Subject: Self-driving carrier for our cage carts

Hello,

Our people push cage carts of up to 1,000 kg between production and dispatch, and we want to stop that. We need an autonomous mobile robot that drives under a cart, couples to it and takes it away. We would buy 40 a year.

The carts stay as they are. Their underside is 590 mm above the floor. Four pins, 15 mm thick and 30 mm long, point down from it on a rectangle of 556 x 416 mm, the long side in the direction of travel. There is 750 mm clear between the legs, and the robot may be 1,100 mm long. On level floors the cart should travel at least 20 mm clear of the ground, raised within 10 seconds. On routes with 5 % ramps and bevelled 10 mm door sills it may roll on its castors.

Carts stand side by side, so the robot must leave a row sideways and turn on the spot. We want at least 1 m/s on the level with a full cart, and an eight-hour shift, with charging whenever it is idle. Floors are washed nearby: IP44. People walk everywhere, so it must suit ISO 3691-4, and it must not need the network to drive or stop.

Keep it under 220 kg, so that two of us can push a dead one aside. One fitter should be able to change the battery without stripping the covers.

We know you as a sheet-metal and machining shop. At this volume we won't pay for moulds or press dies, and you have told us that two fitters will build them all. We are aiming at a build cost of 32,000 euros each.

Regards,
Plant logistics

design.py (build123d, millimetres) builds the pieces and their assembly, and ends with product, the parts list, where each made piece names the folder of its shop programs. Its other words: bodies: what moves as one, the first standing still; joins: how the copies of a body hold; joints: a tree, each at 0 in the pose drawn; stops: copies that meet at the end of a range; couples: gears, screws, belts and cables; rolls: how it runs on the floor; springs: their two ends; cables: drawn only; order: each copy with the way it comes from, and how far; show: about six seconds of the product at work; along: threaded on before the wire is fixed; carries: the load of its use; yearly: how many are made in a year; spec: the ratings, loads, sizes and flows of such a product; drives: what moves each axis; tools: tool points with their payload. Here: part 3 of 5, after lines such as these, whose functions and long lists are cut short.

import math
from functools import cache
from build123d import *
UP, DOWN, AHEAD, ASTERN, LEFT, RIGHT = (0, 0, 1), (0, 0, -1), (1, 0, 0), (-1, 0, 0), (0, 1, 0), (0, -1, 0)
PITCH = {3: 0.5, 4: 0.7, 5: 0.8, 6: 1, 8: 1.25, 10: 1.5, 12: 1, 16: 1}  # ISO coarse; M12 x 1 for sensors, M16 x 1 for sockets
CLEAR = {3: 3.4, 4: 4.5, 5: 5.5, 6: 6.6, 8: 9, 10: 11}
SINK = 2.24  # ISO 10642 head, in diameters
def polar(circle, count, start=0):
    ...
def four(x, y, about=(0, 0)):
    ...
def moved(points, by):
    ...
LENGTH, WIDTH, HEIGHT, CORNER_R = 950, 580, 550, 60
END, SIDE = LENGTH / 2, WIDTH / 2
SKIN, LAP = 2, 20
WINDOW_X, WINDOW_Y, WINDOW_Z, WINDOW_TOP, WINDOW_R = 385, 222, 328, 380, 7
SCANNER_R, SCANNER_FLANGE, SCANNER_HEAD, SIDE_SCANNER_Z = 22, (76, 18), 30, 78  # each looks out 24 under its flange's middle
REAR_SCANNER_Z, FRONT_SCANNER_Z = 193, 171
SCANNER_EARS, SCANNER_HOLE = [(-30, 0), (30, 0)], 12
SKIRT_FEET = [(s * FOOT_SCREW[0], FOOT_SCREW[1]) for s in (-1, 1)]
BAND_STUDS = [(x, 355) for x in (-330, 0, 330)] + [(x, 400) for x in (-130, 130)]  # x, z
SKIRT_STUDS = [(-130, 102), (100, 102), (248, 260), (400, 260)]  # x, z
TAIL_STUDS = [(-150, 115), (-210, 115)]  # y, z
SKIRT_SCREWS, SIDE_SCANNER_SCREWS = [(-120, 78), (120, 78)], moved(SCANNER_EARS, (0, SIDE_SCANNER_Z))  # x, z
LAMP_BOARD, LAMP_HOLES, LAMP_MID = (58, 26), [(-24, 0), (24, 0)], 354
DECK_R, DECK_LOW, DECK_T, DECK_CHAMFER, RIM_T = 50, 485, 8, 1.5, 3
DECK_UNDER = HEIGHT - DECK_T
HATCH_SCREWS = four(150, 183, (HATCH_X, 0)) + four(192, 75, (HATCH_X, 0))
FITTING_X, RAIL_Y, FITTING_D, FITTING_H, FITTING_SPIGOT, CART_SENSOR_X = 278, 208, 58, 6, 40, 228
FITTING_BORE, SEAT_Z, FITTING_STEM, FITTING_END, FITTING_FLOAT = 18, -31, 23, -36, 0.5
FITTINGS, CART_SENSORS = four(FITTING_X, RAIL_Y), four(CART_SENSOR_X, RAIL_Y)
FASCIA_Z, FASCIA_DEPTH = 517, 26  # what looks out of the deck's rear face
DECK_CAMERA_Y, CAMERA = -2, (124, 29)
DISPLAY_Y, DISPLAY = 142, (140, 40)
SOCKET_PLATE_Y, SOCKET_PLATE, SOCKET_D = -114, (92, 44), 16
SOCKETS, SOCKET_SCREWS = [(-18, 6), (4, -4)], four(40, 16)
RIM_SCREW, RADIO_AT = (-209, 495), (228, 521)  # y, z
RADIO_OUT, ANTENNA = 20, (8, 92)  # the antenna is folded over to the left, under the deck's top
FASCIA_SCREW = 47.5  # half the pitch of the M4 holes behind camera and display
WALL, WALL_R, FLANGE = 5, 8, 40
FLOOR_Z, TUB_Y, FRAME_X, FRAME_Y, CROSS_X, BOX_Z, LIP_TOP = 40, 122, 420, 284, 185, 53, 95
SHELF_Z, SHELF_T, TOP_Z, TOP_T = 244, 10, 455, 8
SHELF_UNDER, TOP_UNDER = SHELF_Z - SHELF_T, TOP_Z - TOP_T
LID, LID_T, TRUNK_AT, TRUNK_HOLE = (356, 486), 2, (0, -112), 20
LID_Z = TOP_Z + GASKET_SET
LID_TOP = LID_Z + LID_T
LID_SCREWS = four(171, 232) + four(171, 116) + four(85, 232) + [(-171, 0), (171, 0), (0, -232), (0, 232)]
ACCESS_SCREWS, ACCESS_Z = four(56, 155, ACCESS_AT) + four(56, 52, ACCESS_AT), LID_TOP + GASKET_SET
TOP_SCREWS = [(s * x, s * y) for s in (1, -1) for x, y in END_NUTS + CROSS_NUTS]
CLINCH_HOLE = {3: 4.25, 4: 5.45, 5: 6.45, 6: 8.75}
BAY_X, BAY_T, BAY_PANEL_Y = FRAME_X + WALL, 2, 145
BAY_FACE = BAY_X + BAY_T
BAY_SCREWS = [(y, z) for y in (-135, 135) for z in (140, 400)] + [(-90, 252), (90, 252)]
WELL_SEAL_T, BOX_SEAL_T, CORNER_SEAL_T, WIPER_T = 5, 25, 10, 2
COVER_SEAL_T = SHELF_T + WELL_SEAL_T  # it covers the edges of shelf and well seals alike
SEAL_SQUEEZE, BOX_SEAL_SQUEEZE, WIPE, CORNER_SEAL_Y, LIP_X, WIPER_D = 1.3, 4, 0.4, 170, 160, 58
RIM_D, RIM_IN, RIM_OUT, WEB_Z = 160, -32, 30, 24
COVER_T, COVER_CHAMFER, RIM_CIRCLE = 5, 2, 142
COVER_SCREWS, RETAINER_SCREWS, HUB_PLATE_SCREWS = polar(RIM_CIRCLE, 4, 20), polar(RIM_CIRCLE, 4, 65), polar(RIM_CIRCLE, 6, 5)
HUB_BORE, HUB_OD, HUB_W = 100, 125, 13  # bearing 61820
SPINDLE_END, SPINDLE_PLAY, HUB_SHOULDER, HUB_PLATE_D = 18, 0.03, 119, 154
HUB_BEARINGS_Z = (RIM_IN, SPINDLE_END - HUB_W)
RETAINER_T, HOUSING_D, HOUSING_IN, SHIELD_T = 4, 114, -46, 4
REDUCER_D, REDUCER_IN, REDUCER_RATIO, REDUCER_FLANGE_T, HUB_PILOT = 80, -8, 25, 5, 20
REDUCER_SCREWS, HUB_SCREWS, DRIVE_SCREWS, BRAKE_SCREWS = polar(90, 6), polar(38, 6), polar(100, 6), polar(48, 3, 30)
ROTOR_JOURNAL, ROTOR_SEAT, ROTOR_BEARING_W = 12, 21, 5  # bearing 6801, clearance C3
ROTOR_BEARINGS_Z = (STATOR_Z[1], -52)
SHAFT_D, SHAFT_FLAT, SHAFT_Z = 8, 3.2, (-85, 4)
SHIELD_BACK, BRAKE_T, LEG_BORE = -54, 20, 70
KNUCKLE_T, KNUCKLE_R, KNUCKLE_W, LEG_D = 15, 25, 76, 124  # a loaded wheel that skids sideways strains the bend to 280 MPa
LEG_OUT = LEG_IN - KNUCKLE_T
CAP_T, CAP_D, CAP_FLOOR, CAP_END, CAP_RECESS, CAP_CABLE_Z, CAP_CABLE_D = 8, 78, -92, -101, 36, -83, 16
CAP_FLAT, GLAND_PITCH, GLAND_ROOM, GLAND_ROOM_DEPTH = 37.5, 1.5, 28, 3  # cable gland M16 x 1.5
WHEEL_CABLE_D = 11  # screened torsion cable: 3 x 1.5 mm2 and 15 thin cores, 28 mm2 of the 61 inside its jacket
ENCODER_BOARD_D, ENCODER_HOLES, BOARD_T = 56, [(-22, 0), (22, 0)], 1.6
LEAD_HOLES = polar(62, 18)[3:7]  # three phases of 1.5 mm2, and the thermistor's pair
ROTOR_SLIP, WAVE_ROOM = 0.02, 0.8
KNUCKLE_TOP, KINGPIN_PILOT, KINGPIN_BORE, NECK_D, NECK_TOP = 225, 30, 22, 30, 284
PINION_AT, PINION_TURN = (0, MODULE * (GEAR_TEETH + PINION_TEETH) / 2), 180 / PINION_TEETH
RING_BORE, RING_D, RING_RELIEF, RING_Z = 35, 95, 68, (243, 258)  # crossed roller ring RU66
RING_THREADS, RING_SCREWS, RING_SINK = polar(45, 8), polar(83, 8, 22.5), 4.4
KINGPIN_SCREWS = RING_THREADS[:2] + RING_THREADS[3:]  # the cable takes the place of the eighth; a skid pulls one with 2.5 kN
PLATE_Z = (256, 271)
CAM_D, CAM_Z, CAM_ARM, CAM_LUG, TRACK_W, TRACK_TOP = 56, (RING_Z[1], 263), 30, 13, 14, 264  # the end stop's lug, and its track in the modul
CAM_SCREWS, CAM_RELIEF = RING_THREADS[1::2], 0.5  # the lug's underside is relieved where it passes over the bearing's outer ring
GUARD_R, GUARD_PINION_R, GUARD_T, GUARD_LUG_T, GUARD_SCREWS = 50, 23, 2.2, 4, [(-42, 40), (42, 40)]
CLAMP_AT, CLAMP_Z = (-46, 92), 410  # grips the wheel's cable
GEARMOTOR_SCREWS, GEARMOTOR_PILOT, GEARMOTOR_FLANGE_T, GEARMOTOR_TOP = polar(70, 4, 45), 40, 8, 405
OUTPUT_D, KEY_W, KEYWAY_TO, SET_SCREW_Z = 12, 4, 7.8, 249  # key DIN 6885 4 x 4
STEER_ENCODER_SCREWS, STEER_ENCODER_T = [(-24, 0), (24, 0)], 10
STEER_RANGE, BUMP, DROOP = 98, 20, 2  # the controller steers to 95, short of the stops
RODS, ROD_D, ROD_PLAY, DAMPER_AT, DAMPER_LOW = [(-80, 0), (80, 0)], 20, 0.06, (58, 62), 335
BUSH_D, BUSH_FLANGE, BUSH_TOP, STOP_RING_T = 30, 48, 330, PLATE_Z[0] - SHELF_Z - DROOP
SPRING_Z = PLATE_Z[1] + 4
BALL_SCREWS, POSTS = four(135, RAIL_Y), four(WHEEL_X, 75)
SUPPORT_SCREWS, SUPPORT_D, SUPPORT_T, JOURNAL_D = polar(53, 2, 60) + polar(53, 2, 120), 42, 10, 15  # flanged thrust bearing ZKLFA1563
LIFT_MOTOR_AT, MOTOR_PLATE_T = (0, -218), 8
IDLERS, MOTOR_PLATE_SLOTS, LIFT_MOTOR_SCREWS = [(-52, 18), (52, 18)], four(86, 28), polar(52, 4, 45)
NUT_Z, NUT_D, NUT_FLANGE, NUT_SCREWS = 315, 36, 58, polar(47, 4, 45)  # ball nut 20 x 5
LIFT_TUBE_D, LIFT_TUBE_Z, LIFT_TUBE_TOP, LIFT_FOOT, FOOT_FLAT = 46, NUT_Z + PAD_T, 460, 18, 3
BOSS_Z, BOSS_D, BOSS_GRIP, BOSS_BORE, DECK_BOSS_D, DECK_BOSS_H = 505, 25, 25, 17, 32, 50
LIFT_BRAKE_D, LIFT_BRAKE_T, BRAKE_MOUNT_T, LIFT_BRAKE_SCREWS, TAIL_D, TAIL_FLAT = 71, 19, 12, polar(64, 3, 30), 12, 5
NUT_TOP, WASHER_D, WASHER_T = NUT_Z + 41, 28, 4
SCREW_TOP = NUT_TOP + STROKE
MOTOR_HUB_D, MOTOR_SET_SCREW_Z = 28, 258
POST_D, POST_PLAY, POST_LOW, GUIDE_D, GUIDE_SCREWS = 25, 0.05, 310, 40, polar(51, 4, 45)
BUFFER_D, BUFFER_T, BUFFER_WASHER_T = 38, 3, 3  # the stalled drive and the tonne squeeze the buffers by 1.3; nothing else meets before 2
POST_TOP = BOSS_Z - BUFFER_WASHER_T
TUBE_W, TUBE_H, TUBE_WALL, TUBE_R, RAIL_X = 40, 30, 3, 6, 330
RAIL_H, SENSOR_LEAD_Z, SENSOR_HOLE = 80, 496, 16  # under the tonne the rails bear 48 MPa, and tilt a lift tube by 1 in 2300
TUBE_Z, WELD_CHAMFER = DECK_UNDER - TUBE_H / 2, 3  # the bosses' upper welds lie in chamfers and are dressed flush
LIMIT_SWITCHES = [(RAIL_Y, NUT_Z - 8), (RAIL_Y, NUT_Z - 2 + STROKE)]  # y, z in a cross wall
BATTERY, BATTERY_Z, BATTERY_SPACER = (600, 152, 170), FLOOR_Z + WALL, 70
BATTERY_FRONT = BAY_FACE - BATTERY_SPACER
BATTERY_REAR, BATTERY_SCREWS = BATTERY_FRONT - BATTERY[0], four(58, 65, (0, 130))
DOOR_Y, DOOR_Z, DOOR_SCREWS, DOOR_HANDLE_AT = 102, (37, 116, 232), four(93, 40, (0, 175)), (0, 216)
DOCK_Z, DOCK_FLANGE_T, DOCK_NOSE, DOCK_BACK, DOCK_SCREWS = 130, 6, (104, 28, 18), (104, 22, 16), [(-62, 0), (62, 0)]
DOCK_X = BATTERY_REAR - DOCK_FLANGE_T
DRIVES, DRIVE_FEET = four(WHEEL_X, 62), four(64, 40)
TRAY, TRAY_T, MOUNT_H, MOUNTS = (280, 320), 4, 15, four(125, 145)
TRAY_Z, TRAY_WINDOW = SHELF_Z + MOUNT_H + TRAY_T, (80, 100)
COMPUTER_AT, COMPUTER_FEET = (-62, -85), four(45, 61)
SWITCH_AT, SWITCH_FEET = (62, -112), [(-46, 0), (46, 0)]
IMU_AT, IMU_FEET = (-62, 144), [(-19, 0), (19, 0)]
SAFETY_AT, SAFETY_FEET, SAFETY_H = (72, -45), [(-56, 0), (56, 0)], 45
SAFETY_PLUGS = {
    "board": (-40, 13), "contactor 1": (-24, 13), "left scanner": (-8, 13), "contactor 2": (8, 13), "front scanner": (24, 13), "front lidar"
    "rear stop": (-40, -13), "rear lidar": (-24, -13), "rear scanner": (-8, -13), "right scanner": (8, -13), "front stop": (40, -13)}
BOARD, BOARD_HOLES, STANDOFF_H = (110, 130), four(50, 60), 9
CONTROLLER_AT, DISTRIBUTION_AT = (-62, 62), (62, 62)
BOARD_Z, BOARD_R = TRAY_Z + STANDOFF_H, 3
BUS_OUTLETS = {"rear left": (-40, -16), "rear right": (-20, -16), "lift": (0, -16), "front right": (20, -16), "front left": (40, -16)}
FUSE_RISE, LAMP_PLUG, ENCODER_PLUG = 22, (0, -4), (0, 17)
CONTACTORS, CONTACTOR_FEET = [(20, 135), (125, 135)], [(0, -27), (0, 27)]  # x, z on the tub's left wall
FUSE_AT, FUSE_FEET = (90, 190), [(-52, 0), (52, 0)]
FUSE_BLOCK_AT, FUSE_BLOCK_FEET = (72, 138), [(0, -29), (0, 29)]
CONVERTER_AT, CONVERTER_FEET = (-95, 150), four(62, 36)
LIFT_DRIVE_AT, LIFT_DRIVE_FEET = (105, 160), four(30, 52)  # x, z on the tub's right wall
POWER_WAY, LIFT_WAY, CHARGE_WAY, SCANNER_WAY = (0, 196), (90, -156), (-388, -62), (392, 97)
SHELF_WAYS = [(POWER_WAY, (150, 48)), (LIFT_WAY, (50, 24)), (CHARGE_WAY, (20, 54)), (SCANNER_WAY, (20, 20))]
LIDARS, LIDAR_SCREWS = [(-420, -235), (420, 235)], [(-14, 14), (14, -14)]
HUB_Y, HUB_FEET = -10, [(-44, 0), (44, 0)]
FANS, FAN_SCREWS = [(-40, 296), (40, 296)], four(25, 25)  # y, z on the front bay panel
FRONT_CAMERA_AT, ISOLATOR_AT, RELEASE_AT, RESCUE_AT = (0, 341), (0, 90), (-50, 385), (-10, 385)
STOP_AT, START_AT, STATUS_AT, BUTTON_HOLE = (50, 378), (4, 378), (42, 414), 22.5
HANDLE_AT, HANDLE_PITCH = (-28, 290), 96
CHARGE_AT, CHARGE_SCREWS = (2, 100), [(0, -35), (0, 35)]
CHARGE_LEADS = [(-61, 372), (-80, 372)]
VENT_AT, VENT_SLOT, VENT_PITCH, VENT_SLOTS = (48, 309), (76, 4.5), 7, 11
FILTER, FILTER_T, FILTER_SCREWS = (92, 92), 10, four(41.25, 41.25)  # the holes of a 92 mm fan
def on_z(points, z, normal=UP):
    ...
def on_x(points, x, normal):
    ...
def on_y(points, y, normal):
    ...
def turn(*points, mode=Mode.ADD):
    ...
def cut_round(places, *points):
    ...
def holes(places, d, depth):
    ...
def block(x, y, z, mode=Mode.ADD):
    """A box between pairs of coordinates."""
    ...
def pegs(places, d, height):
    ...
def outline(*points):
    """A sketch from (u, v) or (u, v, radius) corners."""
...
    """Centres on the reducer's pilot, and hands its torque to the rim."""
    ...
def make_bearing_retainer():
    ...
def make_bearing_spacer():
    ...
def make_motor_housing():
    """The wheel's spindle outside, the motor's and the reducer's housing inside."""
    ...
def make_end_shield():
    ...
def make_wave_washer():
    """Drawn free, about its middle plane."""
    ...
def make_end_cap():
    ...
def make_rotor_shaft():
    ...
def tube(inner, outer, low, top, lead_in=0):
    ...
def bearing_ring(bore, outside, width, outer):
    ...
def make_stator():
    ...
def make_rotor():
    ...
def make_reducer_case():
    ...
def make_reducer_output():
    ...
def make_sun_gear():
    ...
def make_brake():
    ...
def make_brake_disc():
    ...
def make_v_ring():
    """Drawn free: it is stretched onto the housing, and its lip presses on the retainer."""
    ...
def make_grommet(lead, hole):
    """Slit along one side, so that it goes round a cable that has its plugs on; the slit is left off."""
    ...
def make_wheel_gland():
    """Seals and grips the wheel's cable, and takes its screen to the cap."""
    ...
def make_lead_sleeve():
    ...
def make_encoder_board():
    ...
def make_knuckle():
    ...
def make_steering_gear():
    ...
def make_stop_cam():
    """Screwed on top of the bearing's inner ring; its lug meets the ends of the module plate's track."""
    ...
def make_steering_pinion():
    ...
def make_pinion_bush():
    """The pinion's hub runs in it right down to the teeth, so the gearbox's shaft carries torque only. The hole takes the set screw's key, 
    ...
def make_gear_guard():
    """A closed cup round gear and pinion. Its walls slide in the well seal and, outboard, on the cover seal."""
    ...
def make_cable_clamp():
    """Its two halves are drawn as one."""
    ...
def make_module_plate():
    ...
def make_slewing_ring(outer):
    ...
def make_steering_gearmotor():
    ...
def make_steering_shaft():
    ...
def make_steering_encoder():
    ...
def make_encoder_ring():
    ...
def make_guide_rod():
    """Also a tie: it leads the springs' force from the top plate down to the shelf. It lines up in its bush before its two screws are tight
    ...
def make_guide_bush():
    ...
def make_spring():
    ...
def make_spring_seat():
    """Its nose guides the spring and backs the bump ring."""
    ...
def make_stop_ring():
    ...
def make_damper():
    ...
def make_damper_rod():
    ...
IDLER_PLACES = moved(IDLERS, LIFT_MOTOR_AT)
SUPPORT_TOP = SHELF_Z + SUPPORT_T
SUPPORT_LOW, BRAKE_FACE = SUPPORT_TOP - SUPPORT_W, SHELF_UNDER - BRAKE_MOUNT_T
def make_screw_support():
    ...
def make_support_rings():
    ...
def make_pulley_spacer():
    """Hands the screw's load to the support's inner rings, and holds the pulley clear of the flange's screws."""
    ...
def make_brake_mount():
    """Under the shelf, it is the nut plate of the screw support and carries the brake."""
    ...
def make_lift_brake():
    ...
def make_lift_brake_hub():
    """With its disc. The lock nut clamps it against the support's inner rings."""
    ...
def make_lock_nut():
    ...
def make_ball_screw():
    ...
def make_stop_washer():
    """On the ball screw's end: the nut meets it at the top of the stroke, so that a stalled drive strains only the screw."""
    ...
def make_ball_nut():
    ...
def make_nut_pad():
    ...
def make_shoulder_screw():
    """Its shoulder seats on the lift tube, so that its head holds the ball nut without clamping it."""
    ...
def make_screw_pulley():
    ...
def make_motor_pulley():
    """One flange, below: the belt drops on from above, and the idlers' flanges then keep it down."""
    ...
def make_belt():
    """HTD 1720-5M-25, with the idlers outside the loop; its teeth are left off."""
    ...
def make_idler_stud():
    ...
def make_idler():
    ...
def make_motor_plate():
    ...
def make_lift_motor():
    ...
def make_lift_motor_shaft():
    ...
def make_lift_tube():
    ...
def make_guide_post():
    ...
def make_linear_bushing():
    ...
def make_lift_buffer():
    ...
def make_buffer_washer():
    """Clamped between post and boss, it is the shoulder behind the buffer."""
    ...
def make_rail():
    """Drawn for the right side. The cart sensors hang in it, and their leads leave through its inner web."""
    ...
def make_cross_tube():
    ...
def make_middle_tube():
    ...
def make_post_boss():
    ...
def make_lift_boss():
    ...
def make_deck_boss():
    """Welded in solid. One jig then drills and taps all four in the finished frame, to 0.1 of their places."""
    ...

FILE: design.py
# ================================================================ electrics: bought units stand on z = 0
def tray_screws():
    return moved(COMPUTER_FEET, COMPUTER_AT) + moved(SWITCH_FEET, SWITCH_AT) + moved(IMU_FEET, IMU_AT) + moved(SAFETY_FEET, SAFETY_AT)


def board_posts():
    return moved(BOARD_HOLES, CONTROLLER_AT) + moved(BOARD_HOLES, DISTRIBUTION_AT)


def make_electronics_plate():
    with BuildPart() as plate:
        along_z(around((0, 0), TRAY, 10), TRAY_Z - TRAY_T, TRAY_Z)
        along_z(around(LIFT_WAY, (46, 20), 5), TRAY_Z - TRAY_T, TRAY_Z, CUT)
        for centre in (COMPUTER_AT, CONTROLLER_AT, DISTRIBUTION_AT):  # air reaches their undersides
            along_z(around(centre, TRAY_WINDOW, 10), TRAY_Z - TRAY_T, TRAY_Z, CUT)
        holes(on_z(MOUNTS, TRAY_Z), CLEAR[5], TRAY_T)
        holes(on_z(tray_screws(), TRAY_Z), 4, TRAY_T)
        holes(on_z(board_posts(), TRAY_Z), 4.2, TRAY_T)
    return plate.part


def bare_board(size, fixings):
    with BuildPart() as board:
        along_z(around((0, 0), size, BOARD_R), 0, BOARD_T)
        holes(on_z(fixings, BOARD_T), 3.2, BOARD_T)
    return board.part


def make_controller_board():
    return bare_board(BOARD, BOARD_HOLES)


def make_distribution_board():
    with BuildPart() as board:
        add(bare_board(BOARD, BOARD_HOLES))
        holes(on_z(moved(BUS_OUTLETS.values(), (0, FUSE_RISE)), BOARD_T), 2.4, BOARD_T)  # pegs of the fuse holders
    return board.part


def make_lamp_board():
    return bare_board(LAMP_BOARD, LAMP_HOLES)


FOOT_T = 3


def footed_unit(base, body, feet, plugs=(), fins=0):
    """A box on a base plate with M4 fixings, with sockets (x, y, length, width) and cooling slots on top."""
    with BuildPart() as unit:
        along_z(around((0, 0), base, 3), 0, FOOT_T)
        along_z(around((0, 0), body[:2], 2), FOOT_T, body[2])
        holes(on_z(feet, FOOT_T), CLEAR[4], FOOT_T)
        for k in range(fins):
            x = (k - (fins - 1) / 2) * 8
            block((x - 2, x + 2), (-body[1] / 2, body[1] / 2), (body[2] - 8, body[2]), CUT)
        for x, y, length, width in plugs:
            along_z(around((x, y), (length, width), 1), body[2], body[2] + 6)
    return unit.part


DRIVE_H = 30
DRIVE_PLUGS = dict(wheel=(-46, -36), encoder=(-24, -42), steering=(0, -42), power=(0, 40), bus_in=(-30, 22), bus_out=(30, 22))


def make_corner_drive():
    return footed_unit((140, 100), (116, 100, DRIVE_H), DRIVE_FEET, [(*p, 18, 26) if name == "wheel" else (*p, 16, 12) for name, p in DRIVE_PLUGS.items()])


def make_lift_drive():
    with BuildPart() as drive:
        add(footed_unit((76, 116), (76, 92, 44), LIFT_DRIVE_FEET, [(-22, -25, 16, 12), (19, 25, 16, 12)]))
        for x in (-14, 0):  # sockets for supply and bus
            block((x - 6, x + 6), (46, 52), (28, 40))
    return drive.part


def make_computer():
    return footed_unit((110, 134), (110, 110, 62), COMPUTER_FEET, fins=9)


def make_ethernet_switch():
    return footed_unit((104, 60), (80, 60, 26), SWITCH_FEET, [(x, 0, 15, 14) for x in (-27, -9, 9, 27)])


def make_imu():
    return footed_unit((48, 30), (28, 30, 16), IMU_FEET, [(0, 0, 10, 8)])


def make_safety_controller():
    return footed_unit((124, 52), (100, 52, SAFETY_H), SAFETY_FEET, [(*p, 14, 16) for p in SAFETY_PLUGS.values()])


def make_converter():
    return footed_unit((136, 90), (112, 90, 36), CONVERTER_FEET, [(x, 36, 20, 10) for x in (-42, 42)], fins=7)


def make_fuse_holder():
    return footed_unit((116, 30), (92, 30, 24), FUSE_FEET, [(x, 0, 14, 14) for x in (-30, 30)])


def make_fuse_block():
    return footed_unit((26, 70), (26, 46, 24), FUSE_BLOCK_FEET, [(0, y, 20, 14) for y in (-12, 12)])


def make_sensor_hub():
    return footed_unit((100, 28), (76, 28, 20), HUB_FEET)


def make_contactor():
    with BuildPart() as contactor:
        along_z(around((0, 0), (24, 68), 10), 0, FOOT_T)
        turn((0, 0), (42, 0), (42, 52, 2), (0, 52))
        pegs(on_z([(-10, 0), (10, 0)], 52), 10, 8)
        holes(on_z(CONTACTOR_FEET, FOOT_T), CLEAR[4], FOOT_T)
    return contactor.part


def make_battery():
    """Drawn in place. Its two posts lead the plus pole through the isolator; all else leaves by the plug in its rear end."""
    half = BATTERY[1] / 2
    with BuildPart() as battery:
        along_z(rounded((BATTERY_REAR, BATTERY_FRONT), (-half, half), 8), BATTERY_Z, BATTERY_Z + BATTERY[2])
        pegs(on_x([(y, ISOLATOR_AT[1]) for y in (-50, 50)], BATTERY_FRONT, AHEAD), 16, 30)
        along_x(around((0, DOCK_Z), (DOCK_NOSE[0] + 1, DOCK_NOSE[1] + 1), 4), BATTERY_REAR, BATTERY_REAR + DOCK_NOSE[2] + 1, CUT)
        holes(on_x(BATTERY_SCREWS, BATTERY_FRONT, AHEAD), 8, 15)
    return battery.part


def make_battery_spacer():
    with BuildPart() as spacer:
        along_z(outline(*polar(15, 6)), 0, BATTERY_SPACER)
        turn((0, -12), (8, -12, 0.8), (8, 0), (0, 0))
        holes(on_z([(0, 0)], BATTERY_SPACER), 8, 18)
    return spacer.part


def make_battery_socket():
    """Its flange stands on z = 0; its nose floats in it, and finds the plug by its lead-in."""
    with BuildPart() as socket:
        along_z(around((0, 0), (136, 44), 5), 0, DOCK_FLANGE_T)
        along_z(around((0, 0), DOCK_NOSE[:2], 4), DOCK_FLANGE_T, DOCK_FLANGE_T + DOCK_NOSE[2])
        chamfer(socket.edges().group_by(Axis.Z)[-1], 3)
        along_z(around((0, 0), DOCK_BACK[:2], 4), -DOCK_BACK[2], 0)
        holes(on_z(DOCK_SCREWS, DOCK_FLANGE_T), 5, DOCK_FLANGE_T)
    return socket.part


def make_rubber_mount():
    with BuildPart() as mount:
        turn((0, -8), (5, -8, 0.5), (5, 0), (16, 0), (16, MOUNT_H), (5, MOUNT_H), (5, MOUNT_H - 8), (0, MOUNT_H - 8))
    return mount.part


def make_lidar():
    with BuildPart() as lidar:
        turn((0, 0), (54, 0), (54, 10), (50, 11), (48, 28), (52, 29), (52, 42, 3), (0, 42))
        holes(on_z(LIDAR_SCREWS, 0, DOWN), 3, 8)
    return lidar.part

def make_low_scanner():
    """Drawn about its head's axis, looking along x. The head hangs under the flange, out of whose sealed back its lead comes."""
    r, low = SCANNER_R, -SCANNER_FLANGE[1] / 2
    with BuildPart() as scanner:
        along_x(around((0, 0), SCANNER_FLANGE, 4), -r, FOOT_T - r)
        along_z(outline((-r, -r), (r, -r, r), (r, r, r), (-r, r)), low, -low)
        turn((0, low - SCANNER_HEAD), (2 * r - 2, low - SCANNER_HEAD, 2), (2 * r - 2, low - 23), (2 * r - 8, low - 22), (2 * r - 5, low - 8), (2 * r - 2, low - 7), (2 * r - 2, low), (0, low))
        holes(on_x(SCANNER_EARS, FOOT_T - r, AHEAD), CLEAR[4], FOOT_T)
    return scanner.part


def fascia_unit(size, pane):
    """Stands on its back, with two M4 holes in it."""
    with BuildPart() as unit:
        along_z(around((0, 0), size, 4), 0, FASCIA_DEPTH)
        along_z(around((0, 0), (size[0] - 2 * pane, size[1] - 2 * pane), 3), FASCIA_DEPTH - 1, FASCIA_DEPTH, CUT)
        holes(on_z([(-FASCIA_SCREW, 0), (FASCIA_SCREW, 0)], 0, DOWN), 4, 8)
    return unit.part


def make_depth_camera():
    with BuildPart() as camera:
        add(fascia_unit(CAMERA, 3))
        holes(on_z([(x, 0) for x in (-47, -18, 12, 47)], FASCIA_DEPTH - 1), 11, 2)
    return camera.part


def make_display():
    return fascia_unit(DISPLAY, 2)


def make_fan():
    with BuildPart() as fan:
        along_z(around((0, 0), (60, 60), 4), 0, 25)
        cut_round([Location()], (26, 3), (57, 3), (57, 25), (26, 25))
        holes(on_z(polar(41, 6), 3), 14, 3)
        holes(on_z(FAN_SCREWS, 0, DOWN), 4, 25)
    return fan.part


def make_exit_filter():
    """Its mat is left off."""
    with BuildPart() as frame:
        along_z(around((0, 0), FILTER, 6), 0, FILTER_T)
        along_z(around((0, 0), (VENT_SLOT[0], VENT_SLOT[0]), 4), 0, FILTER_T - 2, CUT)
        for cell in four(19.5, 19.5):
            along_z(around(cell, (37, 37), 4), 0, FILTER_T, CUT)
        holes(on_z(FILTER_SCREWS, 0, DOWN), 4, FILTER_T)
    return frame.part


def panel_unit(thread, behind, *head):
    """A switch, lamp or socket for a round hole: the panel's face is at z = 0."""
    with BuildPart() as unit:
        turn((0, -behind), (thread, -behind, 0.5), (thread, 0), *head)
    return unit.part


def make_stop_button():
    return panel_unit(22, 42, (30, 0), (30, 10), (22, 12), (22, 18), (40, 20), (40, 27), (30, 32), (0, 34))


def make_start_button():
    return panel_unit(22, 36, (28, 0), (28, 4, 1), (20, 4), (20, 7, 1), (0, 7))


def make_isolator():
    with BuildPart() as isolator:
        add(panel_unit(22, 55, (52, 0), (52, 8, 2), (30, 8), (30, 14), (0, 14)))
        along_z(around((0, 0), (12, 50), 4), 14, 30)
    return isolator.part


def make_release_switch():
    with BuildPart() as switch:
        add(panel_unit(22, 42, (28, 0), (28, 4, 1), (20, 4), (20, 12, 1), (0, 12)))
        block((-1, 1), (-4, 4), (6, 12), CUT)  # keyhole
    return switch.part


def make_status_lamp():
    return panel_unit(12, 22, (18, 0), (18, 14), (14, 20), (0, 22))


def make_radio():
    with BuildPart() as radio:
        add(panel_unit(12, 22, (16, 0), (16, 4, 1), (11, 4), (11, RADIO_OUT, 1), (0, RADIO_OUT)))
        pegs(on_x([(0, RADIO_OUT - 6)], 0, AHEAD), *ANTENNA)
        fillet(radio.edges().sort_by(Axis.X)[-1], 3)
    return radio.part


def make_service_socket():
    return panel_unit(SOCKET_D, 22, (20, 0), (20, 2, 0.5), (12, 2), (12, -6), (0, -6))


def make_lead_gland():
    with BuildPart() as gland:
        turn((9.1, -8), (12, -8, 0.5), (12, 0), (16, 0), (16, 3, 1), (9.1, 3))
    return gland.part


def panel_nut(thread):
    with BuildPart() as nut:
        along_z(outline(*polar(thread + 7.5, 6, 30)), 0, 4)
        holes(on_z([(0, 0)], 4), thread, 4)
    return nut.part


def make_proximity_switch():
    """M12 x 1, with its sensing face at z = 0."""
    with BuildPart() as switch:
        turn((0, -40), (8, -40), (8, -34), (12, -34), (12, 0, 0.5), (0, 0))
    return switch.part


def make_handle():
    half = HANDLE_PITCH / 2
    with BuildPart() as handle:
        along_x(sheet_section(10, (half + 5, 0), (half + 5, 34, 16), (-half - 5, 34, 16), (-half - 5, 0)), -8, 8)
        holes(on_z([(0, -half), (0, half)], 0, DOWN), 5, 12)
    return handle.part


def make_charge_block():
    with BuildPart() as contacts:
        along_z(around((0, 0), (66, 104), 5), 0, 16)
        for x in (-17, 17):
            along_y(outline((x - 13, 16), (x + 13, 16), (x + 13, 32, 11), (x - 13, 32, 11)), -48, 48)
        holes(on_z(CHARGE_SCREWS, 0, DOWN), 5, 12)
    return contacts.part


# ================================================================ standard parts, each with its bearing face at z = 0
def make_screw(kind, d, length):
    head = {"cap": [({3: 5.5, 4: 7, 5: 8.5, 6: 10, 10: 16}.get(d), 0), ({3: 5.5, 4: 7, 5: 8.5, 6: 10, 10: 16}.get(d), d, d / 10), (0, d)],
            "button": [(1.9 * d if d < 6 else 1.75 * d, 0), (1.9 * d if d < 6 else 1.75 * d, 0.1 * d), (1.5 * d, 0.38 * d), (0.8 * d, 0.55 * d), (0, 0.55 * d)],
            "pan": [(5.5, 0), (5.5, 1.4), (3.6, 2.4), (0, 2.4)], "sunk": [(SINK * d, 0), (0, 0)], "set": [(0, 0)]}[kind]
    neck = -0.62 * d if kind == "sunk" else 0
    with BuildPart() as screw:
        turn((0, -length), (d, -length, d / 10), (d, neck), *head)
        top = head[-1][1]
        along_z(outline(*polar(d * (0.9 if kind == "cap" else 0.58 if kind == "set" else 0.7), 6)), top - 0.45 * d, top, CUT)
    return screw.part


def make_nut():
    with BuildPart() as nut:
        along_z(outline(*polar(7 / math.cos(math.radians(30)), 6)), 0, 3.2)
        holes(on_z([(0, 0)], 3.2), 4, 3.2)
    return nut.part


def make_clinch_nut(d):
    shank, (body, height) = CLINCH_HOLE[d] - 0.05, {3: (6.3, 1.5), 4: (7.9, 2), 5: (8.7, 2), 6: (11, 4)}[d]
    with BuildPart() as nut:
        turn((d, -0.9), (shank, -0.9), (shank, 0), (body, 0), (body, height), (d, height))
    return nut.part


def make_magnet():
    """Magnetised across its diameter, and centred in a jig while its glue sets."""
    with BuildPart() as disc:
        turn((0, 0), (6, 0, 0.2), (6, 3, 0.2), (0, 3))
    return disc.part


def make_stud():
    """Its flush head is left off."""
    with BuildPart() as pin:
        turn((0, 0), (4, 0), (4, 10, 0.45), (0, 10))
    return pin.part


if __name__ == "__main__":
    screw = cache(make_screw)
    AXLES = [corner * AXLE for corner in CORNERS]
    COVER_SIDES = [Location(), Rot(0, 0, 180)]
    LAMP_CORNERS = [side * turned * Pos(END - CORNER_R, CORNER_R - SIDE) * again for side in COVER_SIDES for turned, again in ((Location(), Location()), (Pos(2 * (CORNER_R - END), 0), Rot(0, 0, -90)))]
    LENSES = [side * flip * Pos(END - CORNER_R, CORNER_R - SIDE) for side in COVER_SIDES for flip in (Location(), Pos(0, 0, WINDOW_Z + WINDOW_TOP) * Rot(0, 180, 0))]
    LAMP_BOARDS = [corner * lamp_board_place() * Pos(0, 0, -BOARD_T) for corner in LAMP_CORNERS]
    SCREW_AXES, POST_AXES, LIFT_MOTOR = [Pos(*p) for p in BALL_SCREWS], [Pos(*p) for p in POSTS], Pos(*LIFT_MOTOR_AT)
    SOCKET_PLATE_PLACE = Location(Plane(origin=(-END, SOCKET_PLATE_Y, FASCIA_Z), x_dir=RIGHT, z_dir=ASTERN))
    ENCODER_BOARD_PLACE, PINION_PLACE = Pos(0, 0, CAP_FLOOR), Pos(*PINION_AT) * Rot(0, 0, PINION_TURN)
    BRAKE_AXES = [Pos(x, y) * Rot(0, 0, 180 * (y > 0)) for x, y in BALL_SCREWS]
    DOCK = on_x([(0, DOCK_Z)], DOCK_X, AHEAD)[0]
    SCANNERS = [Rot(0, 0, way) * Pos(face + SCANNER_R, 0, z) for way, face, z in (
        (180, BAY_FACE, REAR_SCANNER_Z), (0, BAY_FACE + BAY_T, FRONT_SCANNER_Z), (-90, SIDE - SKIN, SIDE_SCANNER_Z), (90, SIDE - SKIN, SIDE_SCANNER_Z))]
    over = lambda height: [Location(), Pos(0, 0, 2 * height) * Rot(180, 0, 0)]  # as drawn, and turned over for the other side
    rear_bay = lambda points, depth=0: on_x(points, depth - BAY_FACE, ASTERN)
    front_bay = lambda points, depth=0: [BOTH[1] * p for p in rear_bay(points, depth)]
    behind = lambda places: [p * Pos(0, 0, -BAY_T) * Rot(180, 0, 0) for p in places]
    each = lambda bases, places, piece: [base * place * piece for base in bases for place in places]
    all_at = lambda places, piece: [place * piece for place in places]
    lifted = lambda heights: [Pos(0, 0, z) for z in heights]

    def studs(y, x):
        """The covers' clinch studs and their nuts, right side first: they point inward."""
        return [p for s in (-1, 1) for p in on_y([(-s * a, z) for a, z in BAND_STUDS] + SKIRT_STUDS, s * y, (0, -s, 0)) + on_x([(-s * a, z) for a, z in TAIL_STUDS], -x, AHEAD)]

    stop_ring = make_stop_ring()
    assembly = Compound(children=[
        make_tub(),  # Tub-1
        *all_at(over(BATTERY_Z + WALL / 2), make_battery_guide()),  # Battery guide
        make_socket_bar(),  # Socket bar-1
        *all_at(BOTH, make_side_box()),  # Side box
        *all_at(BOTH, make_end_wall()),  # End wall
        *all_at(BOTH, make_cross_wall()),  # Cross wall
        make_shelf(),  # Shelf-1
        *all_at(on_z(TOP_SCREWS, TOP_UNDER - WALL, DOWN), make_clinch_nut(6)),  # Clinch nut
        make_edge_trim(*SHELF_WAYS[0]),  # Power way trim-1
        make_edge_trim(*SHELF_WAYS[1]),  # Lift way trim-1
        make_edge_trim(*SHELF_WAYS[2]),  # Charge way trim-1
        make_edge_trim(*SHELF_WAYS[3]),  # Scanner way trim-1
        make_top_plate(),  # Top plate-1
        make_collar(),  # Collar-1
        make_lid_gasket(),  # Lid gasket-1
        make_service_lid(),  # Service lid-1
        *all_at(on_z(LID_SCREWS, LID_TOP), screw("button", 4, 10)),  # Lid screw
        *each(BOTH, on_z(ACCESS_SCREWS, LID_Z, DOWN), make_clinch_nut(4)),  # Lid clinch nut
        *all_at(BOTH, make_access_gasket()),  # Access gasket
        *all_at(BOTH, make_access_panel()),  # Access panel
        *each(BOTH, on_z(ACCESS_SCREWS, ACCESS_Z + LID_T), screw("button", 4, 8)),  # Access screw
        on_z([TRUNK_AT], LID_TOP)[0] * make_grommet(8, TRUNK_HOLE),  # Cable grommet-1
        *all_at(SCREW_AXES, make_tube_wiper()),  # Tube wiper
        *all_at(CORNERS, make_well_seal()),  # Well seal
        *all_at(over(SHELF_UNDER + COVER_SEAL_T / 2), make_cover_seal()),  # Cover seal
        *each(BOTH, [Pos(s * (CROSS_X - BOX_SEAL_T / 2), 0) for s in (-1, 1)], make_box_seal()),  # Box seal
        *each(BOTH, [Pos(0, s * CORNER_SEAL_Y) for s in (-1, 1)], make_corner_seal()),  # Corner seal
        *all_at(on_z(BALL_SCREWS, BOX_Z, DOWN), make_blanking_plug()),  # Blanking plug
        *all_at(on_z(TOP_SCREWS, TOP_Z), screw("button", 6, 20)),  # Top plate screw

        *all_at(AXLES, make_motor_housing()),  # Motor housing
        *all_at(AXLES, make_stator()),  # Wheel stator
        *all_at(AXLES, make_rotor()),  # Wheel rotor
        *all_at(AXLES, make_rotor_shaft()),  # Rotor shaft
        *each(AXLES, lifted(ROTOR_BEARINGS_Z), bearing_ring(ROTOR_JOURNAL, ROTOR_SEAT, ROTOR_BEARING_W, False)),  # Rotor bearing inner ring
        *each(AXLES, lifted(ROTOR_BEARINGS_Z), bearing_ring(ROTOR_JOURNAL, ROTOR_SEAT, ROTOR_BEARING_W, True)),  # Rotor bearing outer ring
        *all_at(AXLES, make_end_shield()),  # End shield
        *each(AXLES, lifted([ROTOR_BEARINGS_Z[1] - WAVE_ROOM / 2]), make_wave_washer()),  # Wave washer
        *each(AXLES, on_z(LEAD_HOLES, 0), make_lead_sleeve()),  # Lead sleeve
        *all_at(AXLES, make_brake()),  # Wheel brake
        *all_at(AXLES, make_brake_disc()),  # Brake disc
        *each(AXLES, on_z(BRAKE_SCREWS, SHIELD_BACK - BRAKE_T, DOWN), screw("cap", 3, 25)),  # Brake screw
        *each(AXLES, lifted([SHAFT_Z[0] - 3]), make_magnet()),  # Encoder magnet
        *each(AXLES, lifted(HUB_BEARINGS_Z), bearing_ring(HUB_BORE, HUB_OD, HUB_W, False)),  # Wheel bearing inner ring
        *each(AXLES, lifted(HUB_BEARINGS_Z), bearing_ring(HUB_BORE, HUB_OD, HUB_W, True)),  # Wheel bearing outer ring
        *all_at(AXLES, make_bearing_spacer()),  # Bearing spacer
        *all_at(AXLES, make_reducer_case()),  # Reducer case
        *all_at(AXLES, make_reducer_output()),  # Reducer output
        *all_at(AXLES, make_sun_gear()),  # Reducer sun gear
        *each(AXLES, on_z(REDUCER_SCREWS, SPINDLE_END + REDUCER_FLANGE_T), screw("sunk", 4, 12)),  # Reducer screw
        *all_at(AXLES, make_rim()),  # Rim
        *all_at(AXLES, make_tyre()),  # Tyre
        *all_at(AXLES, make_hub_plate()),  # Hub plate
        *each(AXLES, on_z(HUB_PLATE_SCREWS, RIM_OUT), screw("sunk", 4, 16)),  # Hub plate screw
        *each(AXLES, on_z(HUB_SCREWS, RIM_OUT), screw("sunk", 5, 16)),  # Hub screw
        *all_at(AXLES, make_bearing_retainer()),  # Bearing retainer
        *each(AXLES, on_z(RETAINER_SCREWS, RIM_IN - RETAINER_T, DOWN), screw("cap", 4, 12)),  # Retainer screw
        *all_at(AXLES, make_v_ring()),  # V-ring seal
        *all_at(AXLES, make_wheel_cover()),  # Wheel cover
        *each(AXLES, on_z(COVER_SCREWS, RIM_OUT + COVER_T), screw("sunk", 3, 10)),  # Wheel cover screw
        *all_at(AXLES, make_end_cap()),  # End cap
        *each(AXLES, [ENCODER_BOARD_PLACE], make_encoder_board()),  # Encoder board
        *each(AXLES, on_z(ENCODER_HOLES, CAP_FLOOR + BOARD_T), screw("button", 3, 8)),  # Encoder board screw
        *each(AXLES, on_y([(0, CAP_CABLE_Z)], CAP_FLAT, LEFT), make_wheel_gland()),  # Wheel gland
        *each(AXLES, on_z(DRIVE_SCREWS, LEG_OUT - CAP_T, DOWN), screw("cap", 5, 35)),  # Wheel drive screw

        *all_at(CORNERS, make_knuckle()),  # Knuckle
        *all_at(CORNERS, make_steering_gear()),  # Steering gear
        *each(CORNERS, on_z(KINGPIN_SCREWS, KNUCKLE_TOP - KNUCKLE_T, DOWN), screw("cap", 4, 40)),  # Kingpin screw
        *each(CORNERS, lifted([NECK_TOP]), make_grommet(WHEEL_CABLE_D, KINGPIN_BORE)),  # Kingpin grommet
        *all_at(CORNERS, make_stop_cam()),  # Stop cam
        *each(CORNERS, on_z(CAM_SCREWS, CAM_Z[1]), screw("sunk", 4, 12)),  # Stop cam screw
        *all_at(CORNERS, make_slewing_ring(False)),  # Steering bearing inner ring
        *all_at(CORNERS, make_slewing_ring(True)),  # Steering bearing outer ring
        *each(CORNERS, on_z(RING_SCREWS, RING_Z[0] + RING_SINK, DOWN), screw("cap", 4, 20)),  # Steering bearing screw
        *all_at(CORNERS, make_module_plate()),  # Module plate
        *each(CORNERS, [Pos(*PINION_AT)], make_steering_gearmotor()),  # Steering gearmotor
        *each(CORNERS, [PINION_PLACE], make_steering_shaft()),  # Steering gearmotor shaft
        *each(CORNERS, on_z(moved(GEARMOTOR_SCREWS, PINION_AT), PLATE_Z[1] + GEARMOTOR_FLANGE_T), screw("cap", 5, 20)),  # Gearmotor screw
        *each(CORNERS, [PINION_PLACE], make_pinion_bush()),  # Pinion bush
        *each(CORNERS, [PINION_PLACE], make_steering_pinion()),  # Steering pinion
        *each(CORNERS, [PINION_PLACE * p for p in on_y([(0, SET_SCREW_Z)], OUTPUT_D / 2 + 5 - 0.01, LEFT)], screw("set", 4, 5)),  # Pinion set screw
        *all_at(CORNERS, make_gear_guard()),  # Gear guard
        *each(CORNERS, on_z(GUARD_SCREWS, PLATE_Z[0] - GUARD_LUG_T, DOWN), screw("sunk", 4, 12)),  # Guard screw
        *each(CORNERS, [Pos(*CLAMP_AT)], make_cable_clamp()),  # Cable clamp
        *each(CORNERS, on_z([CLAMP_AT], TOP_Z), screw("button", 4, 16)),  # Cable clamp screw
        *all_at(CORNERS, make_steering_encoder()),  # Steering encoder
        *all_at(CORNERS, make_encoder_ring()),  # Steering encoder ring
        *each(CORNERS, on_z(STEER_ENCODER_SCREWS, PLATE_Z[1] + STEER_ENCODER_T), screw("cap", 3, 14)),  # Steering encoder screw
        *each(CORNERS, on_z(RODS, 0), make_guide_bush()),  # Guide bush
        *each(CORNERS, on_z(RODS, 0), make_guide_rod()),  # Guide rod
        *all_at(on_z(at_corners(RODS), TOP_Z) + on_z(at_corners(RODS), SHELF_UNDER, DOWN), screw("button", 8, 25)),  # Guide rod screw
        *each(CORNERS, on_z(RODS, SPRING_Z), make_spring()),  # Suspension spring
        *each(CORNERS, on_z(RODS, 0), make_spring_seat()),  # Spring seat
        *each(CORNERS, on_z(RODS, SHELF_Z) + on_z(RODS, BUSH_TOP + BUMP), stop_ring),  # Stop ring
        *each(CORNERS, [Pos(*DAMPER_AT)], make_damper()),  # Damper
        *each(CORNERS, [Pos(*DAMPER_AT)], make_damper_rod()),  # Damper rod
        *each(CORNERS, on_z([DAMPER_AT], TOP_Z), screw("button", 6, 20)),  # Damper screw

        *all_at(SCREW_AXES, make_screw_support()),  # Screw support
        *all_at(SCREW_AXES, make_support_rings()),  # Screw support inner rings
        *each(SCREW_AXES, on_z(SUPPORT_SCREWS, SUPPORT_TOP), screw("cap", 6, 30)),  # Support screw
        *all_at(SCREW_AXES, make_pulley_spacer()),  # Pulley spacer
        *all_at(SCREW_AXES, make_ball_screw()),  # Ball screw
        *all_at(on_z(BALL_SCREWS, SCREW_TOP), make_stop_washer()),  # Stop washer
        *all_at(on_z(BALL_SCREWS, SCREW_TOP + WASHER_T), screw("button", 8, 20)),  # Stop washer screw
        *all_at(BRAKE_AXES, make_brake_mount()),  # Brake mount
        *all_at(BRAKE_AXES, make_lift_brake()),  # Lift brake
        *all_at(SCREW_AXES, make_lift_brake_hub()),  # Lift brake hub
        *each(BRAKE_AXES, on_z(LIFT_BRAKE_SCREWS, BRAKE_FACE - LIFT_BRAKE_T, DOWN), screw("cap", 3, 25)),  # Lift brake screw
        *all_at(SCREW_AXES, make_lock_nut()),  # Lock nut
        *all_at(SCREW_AXES, make_screw_pulley()),  # Screw pulley
        *all_at(SCREW_AXES, make_ball_nut()),  # Ball nut
        *all_at(SCREW_AXES, make_nut_pad()),  # Nut pad
        *all_at(SCREW_AXES, make_lift_tube()),  # Lift tube
        *each(SCREW_AXES, on_z(NUT_SCREWS, NUT_Z - 10, DOWN), make_shoulder_screw()),  # Ball nut screw
        LIFT_MOTOR * make_motor_plate(),  # Motor plate-1
        LIFT_MOTOR * make_lift_motor(),  # Lift motor-1
        LIFT_MOTOR * make_lift_motor_shaft(),  # Lift motor shaft-1
        LIFT_MOTOR * make_motor_pulley(),  # Motor pulley-1
        LIFT_MOTOR * on_y([(0, MOTOR_SET_SCREW_Z)], 0.01 - 7 - 6, RIGHT)[0] * screw("set", 4, 6),  # Pulley set screw-1
        *each([LIFT_MOTOR], on_z(LIFT_MOTOR_SCREWS, SHELF_Z + MOTOR_PLATE_T), screw("sunk", 5, 16)),  # Lift motor screw
        *each([LIFT_MOTOR], on_z(MOTOR_PLATE_SLOTS, SHELF_Z + MOTOR_PLATE_T), screw("cap", 6, 16)),  # Motor plate screw
        *all_at(on_z(IDLER_PLACES, 0), make_idler_stud()),  # Idler stud
        *all_at(on_z(IDLER_PLACES, 0), make_idler()),  # Idler
        make_belt(),  # Lift belt-1
        *all_at(on_x(LIMIT_SWITCHES, BALL_SCREWS[1][0] + NUT_FLANGE / 2 + 2, ASTERN), make_proximity_switch()),  # Limit switch
        *all_at(on_x(LIMIT_SWITCHES, CROSS_X, AHEAD), panel_nut(12)),  # Limit switch nut
        *all_at(POST_AXES, make_linear_bushing()),  # Linear bushing
        *each(POST_AXES, on_z(GUIDE_SCREWS, TOP_UNDER - 8, DOWN), screw("cap", 5, 16)),  # Bushing screw
        *all_at(POST_AXES, make_guide_post()),  # Guide post
        *all_at(on_z(POSTS, POST_TOP - BUFFER_T), make_lift_buffer()),  # Lift buffer
        *all_at(on_z(POSTS, POST_TOP), make_buffer_washer()),  # Buffer washer
        *each(BOTH, [Pos(0, -RAIL_Y, DECK_UNDER - RAIL_H / 2)], make_rail()),  # Rail
        *each(BOTH, on_y([(x, SENSOR_LEAD_Z) for x, _ in CART_SENSORS[:2]], TUBE_W / 2 - RAIL_Y, LEFT), make_grommet(4, SENSOR_HOLE)),  # Rail grommet
        *all_at([Pos(x, 0, TUBE_Z) * Rot(0, 0, 90) for x, _ in POSTS[:2]], make_cross_tube()),  # Cross tube
        Pos(0, 0, TUBE_Z) * Rot(0, 0, 90) * make_middle_tube(),  # Middle tube-1
        *all_at(SCREW_AXES, make_lift_boss()),  # Lift boss
        *all_at(POST_AXES, make_post_boss()),  # Post boss
        *all_at(on_z(FITTINGS, 0), make_deck_boss()),  # Deck boss
        *all_at(on_z(BALL_SCREWS, LIFT_TUBE_TOP + BOSS_GRIP) + on_z(POSTS, BOSS_Z + BOSS_GRIP), screw("cap", 10, 40)),  # Lift frame screw
        on_z([(0, HUB_Y)], TUBE_Z - TUBE_H / 2, DOWN)[0] * Rot(0, 0, 90) * make_sensor_hub(),  # Sensor hub-1
        *all_at(on_z([(0, HUB_Y + y) for y, _ in HUB_FEET], TUBE_Z - TUBE_H / 2 - FOOT_T, DOWN), screw("cap", 4, 8)),  # Sensor hub screw

        make_deck_plate(),  # Deck plate-1
        make_deck_rim(),  # Deck rim-1
        make_deck_bracket(),  # Deck bracket-1
        make_deck_collar(),  # Deck collar-1
        on_x([RIM_SCREW], -END, ASTERN)[0] * screw("button", 3, 6),  # Deck rim screw-1
        make_hatch_gasket(),  # Hatch gasket-1
        make_hatch_plate(),  # Hatch plate-1
        *all_at(on_z(HATCH_SCREWS, HEIGHT), screw("sunk", 3, 8)),  # Hatch screw
        *all_at(on_z(FITTINGS, HEIGHT), make_deck_fitting()),  # Deck fitting
        *all_at(on_z(FITTINGS, HEIGHT + SEAT_Z), screw("button", 8, 25)),  # Deck screw
        *all_at(on_z(CART_SENSORS, HEIGHT), make_proximity_switch()),  # Cart sensor
        *all_at(on_x([(DECK_CAMERA_Y, FASCIA_Z)], FASCIA_DEPTH - END, ASTERN) + front_bay([FRONT_CAMERA_AT]), make_depth_camera()),  # Depth camera
        on_x([(DISPLAY_Y, FASCIA_Z)], FASCIA_DEPTH - END, ASTERN)[0] * make_display(),  # Display-1
        *all_at(fascia_screws(FASCIA_DEPTH - END + RIM_T) + behind(front_bay(moved([(-FASCIA_SCREW, 0), (FASCIA_SCREW, 0)], FRONT_CAMERA_AT))), screw("button", 4, 8)),  # Camera screw
        SOCKET_PLATE_PLACE * make_socket_plate(),  # Socket plate-1
        *each([SOCKET_PLATE_PLACE], on_z(SOCKET_SCREWS, 1.5), screw("button", 3, 6)),  # Socket plate screw
        *each([SOCKET_PLATE_PLACE], on_z(SOCKETS, 1.5), make_service_socket()),  # Service socket
        *all_at([SOCKET_PLATE_PLACE * p for p in on_z(SOCKETS, 0, DOWN)] + behind(front_bay([RESCUE_AT])), panel_nut(SOCKET_D)),  # Socket nut
        on_x([RADIO_AT], -END, ASTERN)[0] * make_radio(),  # Radio-1

        make_battery(),  # Battery-1

        *all_at(on_x(BATTERY_SCREWS, BATTERY_FRONT, AHEAD), make_battery_spacer()),  # Battery spacer
        BOTH[1] * make_battery_door(),  # Battery door-1
        *all_at(front_bay(DOOR_SCREWS, -BAY_T), screw("button", 5, 8)),  # Door screw
        *all_at(behind(front_bay(DOOR_SCREWS)), make_clinch_nut(5)),  # Door clinch nut
        DOCK * make_battery_socket(),  # Battery socket-1
        *each([DOCK], on_z(DOCK_SCREWS, -WALL, DOWN), screw("button", 5, 10)),  # Battery socket screw
        *all_at(front_bay(BATTERY_SCREWS, -BAY_T), screw("button", 8, 16)),  # Battery screw
        *all_at(on_y(CONTACTORS, TUB_Y, LEFT), make_contactor()),  # Contactor
        on_y([FUSE_AT], TUB_Y, LEFT)[0] * make_fuse_holder(),  # Main fuse-1
        on_y([FUSE_BLOCK_AT], TUB_Y, LEFT)[0] * make_fuse_block(),  # Fuse block-1
        on_y([CONVERTER_AT], TUB_Y, LEFT)[0] * Rot(0, 0, 180) * make_converter(),  # Converter-1
        on_y([LIFT_DRIVE_AT], -TUB_Y, RIGHT)[0] * make_lift_drive(),  # Lift drive-1
        *all_at(on_y(power_gear_screws()[0], TUB_Y + FOOT_T, LEFT) + on_y(power_gear_screws()[1], -TUB_Y - FOOT_T, RIGHT), screw("cap", 4, 10)),  # Power gear screw
        *all_at([Pos(x, y, SHELF_Z) * Rot(0, 0, 180 * (y > 0)) for x, y in DRIVES], make_corner_drive()),  # Corner drive
        *all_at(on_z([p for c in DRIVES for p in moved(DRIVE_FEET, c)], SHELF_Z + FOOT_T), screw("cap", 4, 10)),  # Corner drive screw
        *all_at(on_z(MOUNTS, SHELF_Z), make_rubber_mount()),  # Rubber mount
        make_electronics_plate(),  # Electronics plate-1
        *all_at(on_z(MOUNTS, TRAY_Z), screw("button", 5, 10)),  # Mount screw
        Pos(*COMPUTER_AT, TRAY_Z) * make_computer(),  # Computer-1
        Pos(*SWITCH_AT, TRAY_Z) * make_ethernet_switch(),  # Ethernet switch-1
        Pos(*IMU_AT, TRAY_Z) * make_imu(),  # Inertial unit-1
        Pos(*SAFETY_AT, TRAY_Z) * make_safety_controller(),  # Safety controller-1
        *all_at(on_z(tray_screws(), TRAY_Z + FOOT_T), screw("cap", 4, 8)),  # Electronics screw
        *all_at(on_z(board_posts(), TRAY_Z - TRAY_T), tube(3, 4.2, 0, TRAY_T + STANDOFF_H)),  # Standoff
        Pos(*CONTROLLER_AT, BOARD_Z) * make_controller_board(),  # Controller board-1
        Pos(*DISTRIBUTION_AT, BOARD_Z) * make_distribution_board(),  # Distribution board-1
        *all_at(on_z(board_posts(), BOARD_Z + BOARD_T), screw("button", 3, 8)),  # Board screw
        *all_at(on_z(LIDARS, TOP_Z), make_lidar()),  # Lidar
        *all_at(on_z([p for c in LIDARS for p in moved(LIDAR_SCREWS, c)], TOP_UNDER, DOWN), screw("button", 3, 14)),  # Lidar screw

        make_rear_bay_panel(),  # Rear bay panel-1
        BOTH[1] * make_front_bay_panel(),  # Front bay panel-1
        *all_at(rear_bay(BAY_SCREWS) + front_bay(BAY_SCREWS), screw("button", 5, 8)),  # Bay screw
        *all_at(behind(rear_bay(SKIRT_FEET) + front_bay(SKIRT_FEET)), make_clinch_nut(4)),  # Bay clinch nut
        *all_at(rear_bay([STOP_AT]) + front_bay([STOP_AT]), make_stop_button()),  # Stop button
        rear_bay([START_AT])[0] * make_start_button(),  # Start button-1
        front_bay([ISOLATOR_AT], -BAY_T)[0] * make_isolator(),  # Isolator-1
        front_bay([RELEASE_AT])[0] * make_release_switch(),  # Brake release switch-1
        front_bay([RESCUE_AT])[0] * make_service_socket(),  # Rescue socket-1
        *all_at(behind(rear_bay([STOP_AT, START_AT]) + front_bay([STOP_AT, RELEASE_AT]) + front_bay([ISOLATOR_AT], -BAY_T)), panel_nut(22)),  # Button nut
        rear_bay([STATUS_AT])[0] * make_status_lamp(),  # Status lamp-1
        *all_at(rear_bay(CHARGE_LEADS), make_lead_gland()),  # Lead gland
        *all_at(behind(rear_bay([STATUS_AT] + CHARGE_LEADS)) + on_x([RADIO_AT], RIM_T - END, AHEAD), panel_nut(12)),  # Gland nut
        *all_at(rear_bay([HANDLE_AT]) + [p * Rot(0, 0, 90) for p in front_bay([DOOR_HANDLE_AT], -BAY_T)], make_handle()),  # Handle
        rear_bay([CHARGE_AT])[0] * make_charge_block(),  # Charging contacts-1
        *all_at(behind(rear_bay(moved([(0, -HANDLE_PITCH / 2), (0, HANDLE_PITCH / 2)], HANDLE_AT) + moved(CHARGE_SCREWS, CHARGE_AT)) + front_bay(door_handle_screws(), -BAY_T)), screw("button", 5, 10)),  # Bay fitting screw
        *all_at(behind(front_bay(FANS)), make_fan()),  # Fan
        *all_at(front_bay([p for fan in FANS for p in moved(FAN_SCREWS[::3], fan)]), screw("button", 4, 10)),  # Fan screw
        behind(rear_bay([VENT_AT]))[0] * make_exit_filter(),  # Exit filter-1
        *all_at(rear_bay(moved(FILTER_SCREWS, VENT_AT)), screw("button", 4, 10)),  # Filter screw
        *all_at(SCANNERS, make_low_scanner()),  # Low scanner
        *each(SCANNERS, on_x(SCANNER_EARS, FOOT_T - SCANNER_R, AHEAD), screw("button", 4, 10)),  # Scanner screw
        *each(SCANNERS[:2], on_x(SCANNER_EARS, -SCANNER_R - BAY_T, ASTERN), make_clinch_nut(4)),  # Scanner clinch nut

        make_right_panel(),  # Right panel-1
        make_left_panel(),  # Left panel-1
        *all_at(COVER_SIDES, make_upper_strip()),  # Upper strip
        *all_at(COVER_SIDES, make_band()),  # Band
        *each(COVER_SIDES, behind(strip_screws(SKIN)[1]), make_clinch_nut(3)),  # Band clinch nut
        make_right_skirt(),  # Right skirt-1
        make_left_skirt(),  # Left skirt-1
        make_right_tail_skirt(),  # Right tail skirt-1
        make_left_tail_skirt(),  # Left tail skirt-1
        *all_at(studs(SIDE, END), make_stud()),  # Cover stud
        *all_at(studs(SIDE - 2 * SKIN, END - 2 * SKIN), make_nut()),  # Cover nut
        *all_at(LENSES, make_corner_lens()),  # Corner lens
        *all_at(LAMP_CORNERS, make_lamp_housing()),  # Lamp housing
        *all_at(LAMP_BOARDS, make_lamp_board()),  # Lamp board
        *each(LAMP_BOARDS, on_z(LAMP_HOLES, 0, DOWN), screw("pan", 2.9, 9.5)),  # Lamp board screw
        *each(COVER_SIDES, strip_screws()[0], screw("pan", 2.9, 13)),  # Lamp screw
        *each(COVER_SIDES, strip_screws()[1], screw("button", 3, 6)),  # Strip screw
        *each(COVER_SIDES, band_screws() + on_y(SKIRT_SCREWS, SKIN - SIDE, RIGHT) + foot_screw(-1) + foot_screw(1), screw("button", 4, 10)),  # Cover screw
    ])


# ================================================================ the product
def made(name, material, finish, **more):
    return {name: {"folder": name.lower().replace(" ", "_"), "material": material, "finish": finish, **more}}


def unit(what, grams, finish, material="steel", threads=(), **more):
    return {"bought": what, "grams": grams, "finish": finish, "material": material, **({"threads": list(threads)} if threads else {}), **more}


def thread(points, d, z0, z1, male=False, pitch=None):
    return [{"male": male, "d": d, "pitch": pitch or PITCH[d], "from": [x, y, z0], "to": [x, y, z1]} for x, y in points]


def some(name, *numbers):
    return [f"{name}-{n}" for n in numbers]


def first(name, count, skip=0):
    return some(name, *range(skip + 1, skip + count + 1))


def put(copies, way=None, travel=0):
    return {"put": [copies] if isinstance(copies, str) else copies, **({"from": list(way), "travel": travel} if way else {})}


def group(name, *steps):
    return {"group": name, "steps": list(steps)}


def back(way):
    return tuple(-v for v in way)


MIDDLE, SHEET, BAR, STEEL = [(0, 0)], "aluminium 5052-H32", "aluminium 6061-T6", "structural steel S355"
WHITE, BLACK, BARE, DARK, PLASTIC = "white paint", "black paint", "aluminium", "blackened steel", "black plastic"
REDUCER = "planetary reducer 80 mm, 25:1, 60 N m peak"
WHEEL_MOTOR = "frameless servo motor 85 x 26, 48 V 440 W, 1.3 N m"
BRAKE, LIFT_BRAKE = "spring-applied brake 56 x 20, 24 V 9 W, 2 N m", "spring-applied brake 71 x 19, 24 V 8 W, 3.2 N m"
GEARMOTOR = "servo gearmotor 48 V 150 W with planetary gearbox 80:1"
SERVO = "servo motor 48 V 400 W with encoder and planetary gearbox 10:1"
BALL_SCREW, SUPPORT, ENCODER = "ball screw 20 x 5 with nut", "flanged axial angular-contact ball bearing ZKLFA1563-2RS", "hollow absolute encoder, 30 bore"
DAMPER, IDLER, SLEWING = "oil damper 22 x 30 stroke", "flanged belt idler 40 x 32 on an M8 stud", "crossed roller bearing RU66UU"

pieces = {}
for names, material, finish in (
        (["Tub", "Side box", "End wall", "Cross wall", "Shelf", "Service lid", "Access panel", "Battery guide", "Socket bar", "Electronics plate"], SHEET, BARE),
        (["Top plate", "Collar", "Deck collar", "Deck plate", "Deck rim", "Deck bracket", "Band", "Right skirt", "Left skirt", "Right tail skirt", "Left tail skirt"], SHEET, BLACK),
        (["Right panel", "Left panel", "Upper strip"], SHEET, WHITE),
        (["Motor housing", "End shield", "End cap", "Rim", "Hub plate", "Bearing retainer", "Bearing spacer", "Module plate", "Lift tube", "Motor plate", "Brake mount"], BAR, BARE),
        (["Wheel cover"], BAR, "#9a9c9f paint"), (["Knuckle"], "structural steel S460MC", BLACK), (["Stop washer", "Buffer washer", "Stop cam"], STEEL, "zinc steel"), (["Rotor shaft"], "steel C45", "steel"),
        (["Steering gear", "Steering pinion"], "alloy steel 42CrMo4", DARK), (["Guide rod", "Guide post"], "hardened shaft steel", "steel"),
        (["Guide bush", "Pinion bush"], "phosphor bronze", "bronze"), (["Suspension spring"], "spring steel", "#c8a020 paint"), (["Spring seat"], "acetal (POM)", PLASTIC),
        (["Stop ring", "Lift buffer", "Tube wiper"], "rubber", "black rubber"), (["Nut pad"], "rubber NBR", "black rubber"),  # of 70 Shore A
        (["Rail", "Cross tube", "Middle tube", "Lift boss", "Post boss", "Deck boss"], STEEL, "dark grey paint"),
        (["Well seal", "Cover seal", "Box seal", "Corner seal", "Hatch gasket", "Lid gasket", "Access gasket"], "foam", "black rubber"),  # closed-cell EPDM
        (["Rear bay panel", "Front bay panel", "Battery door"], "steel DC01", BLACK), (["Hatch plate", "Socket plate", "Deck fitting"], "stainless steel 304", "stainless steel"),
        (["Corner lens"], "acrylic", "#0a0a0c plastic"),  # smoked: black by day, it passes the lamp's light
        (["Lamp housing", "Gear guard"], "PA12", PLASTIC),
        (["Controller board", "Distribution board", "Encoder board", "Lamp board"], "FR4", "green plastic"), (["Pulley spacer"], "steel C45", DARK)):
    for name in names:
        pieces |= made(name, material, finish)
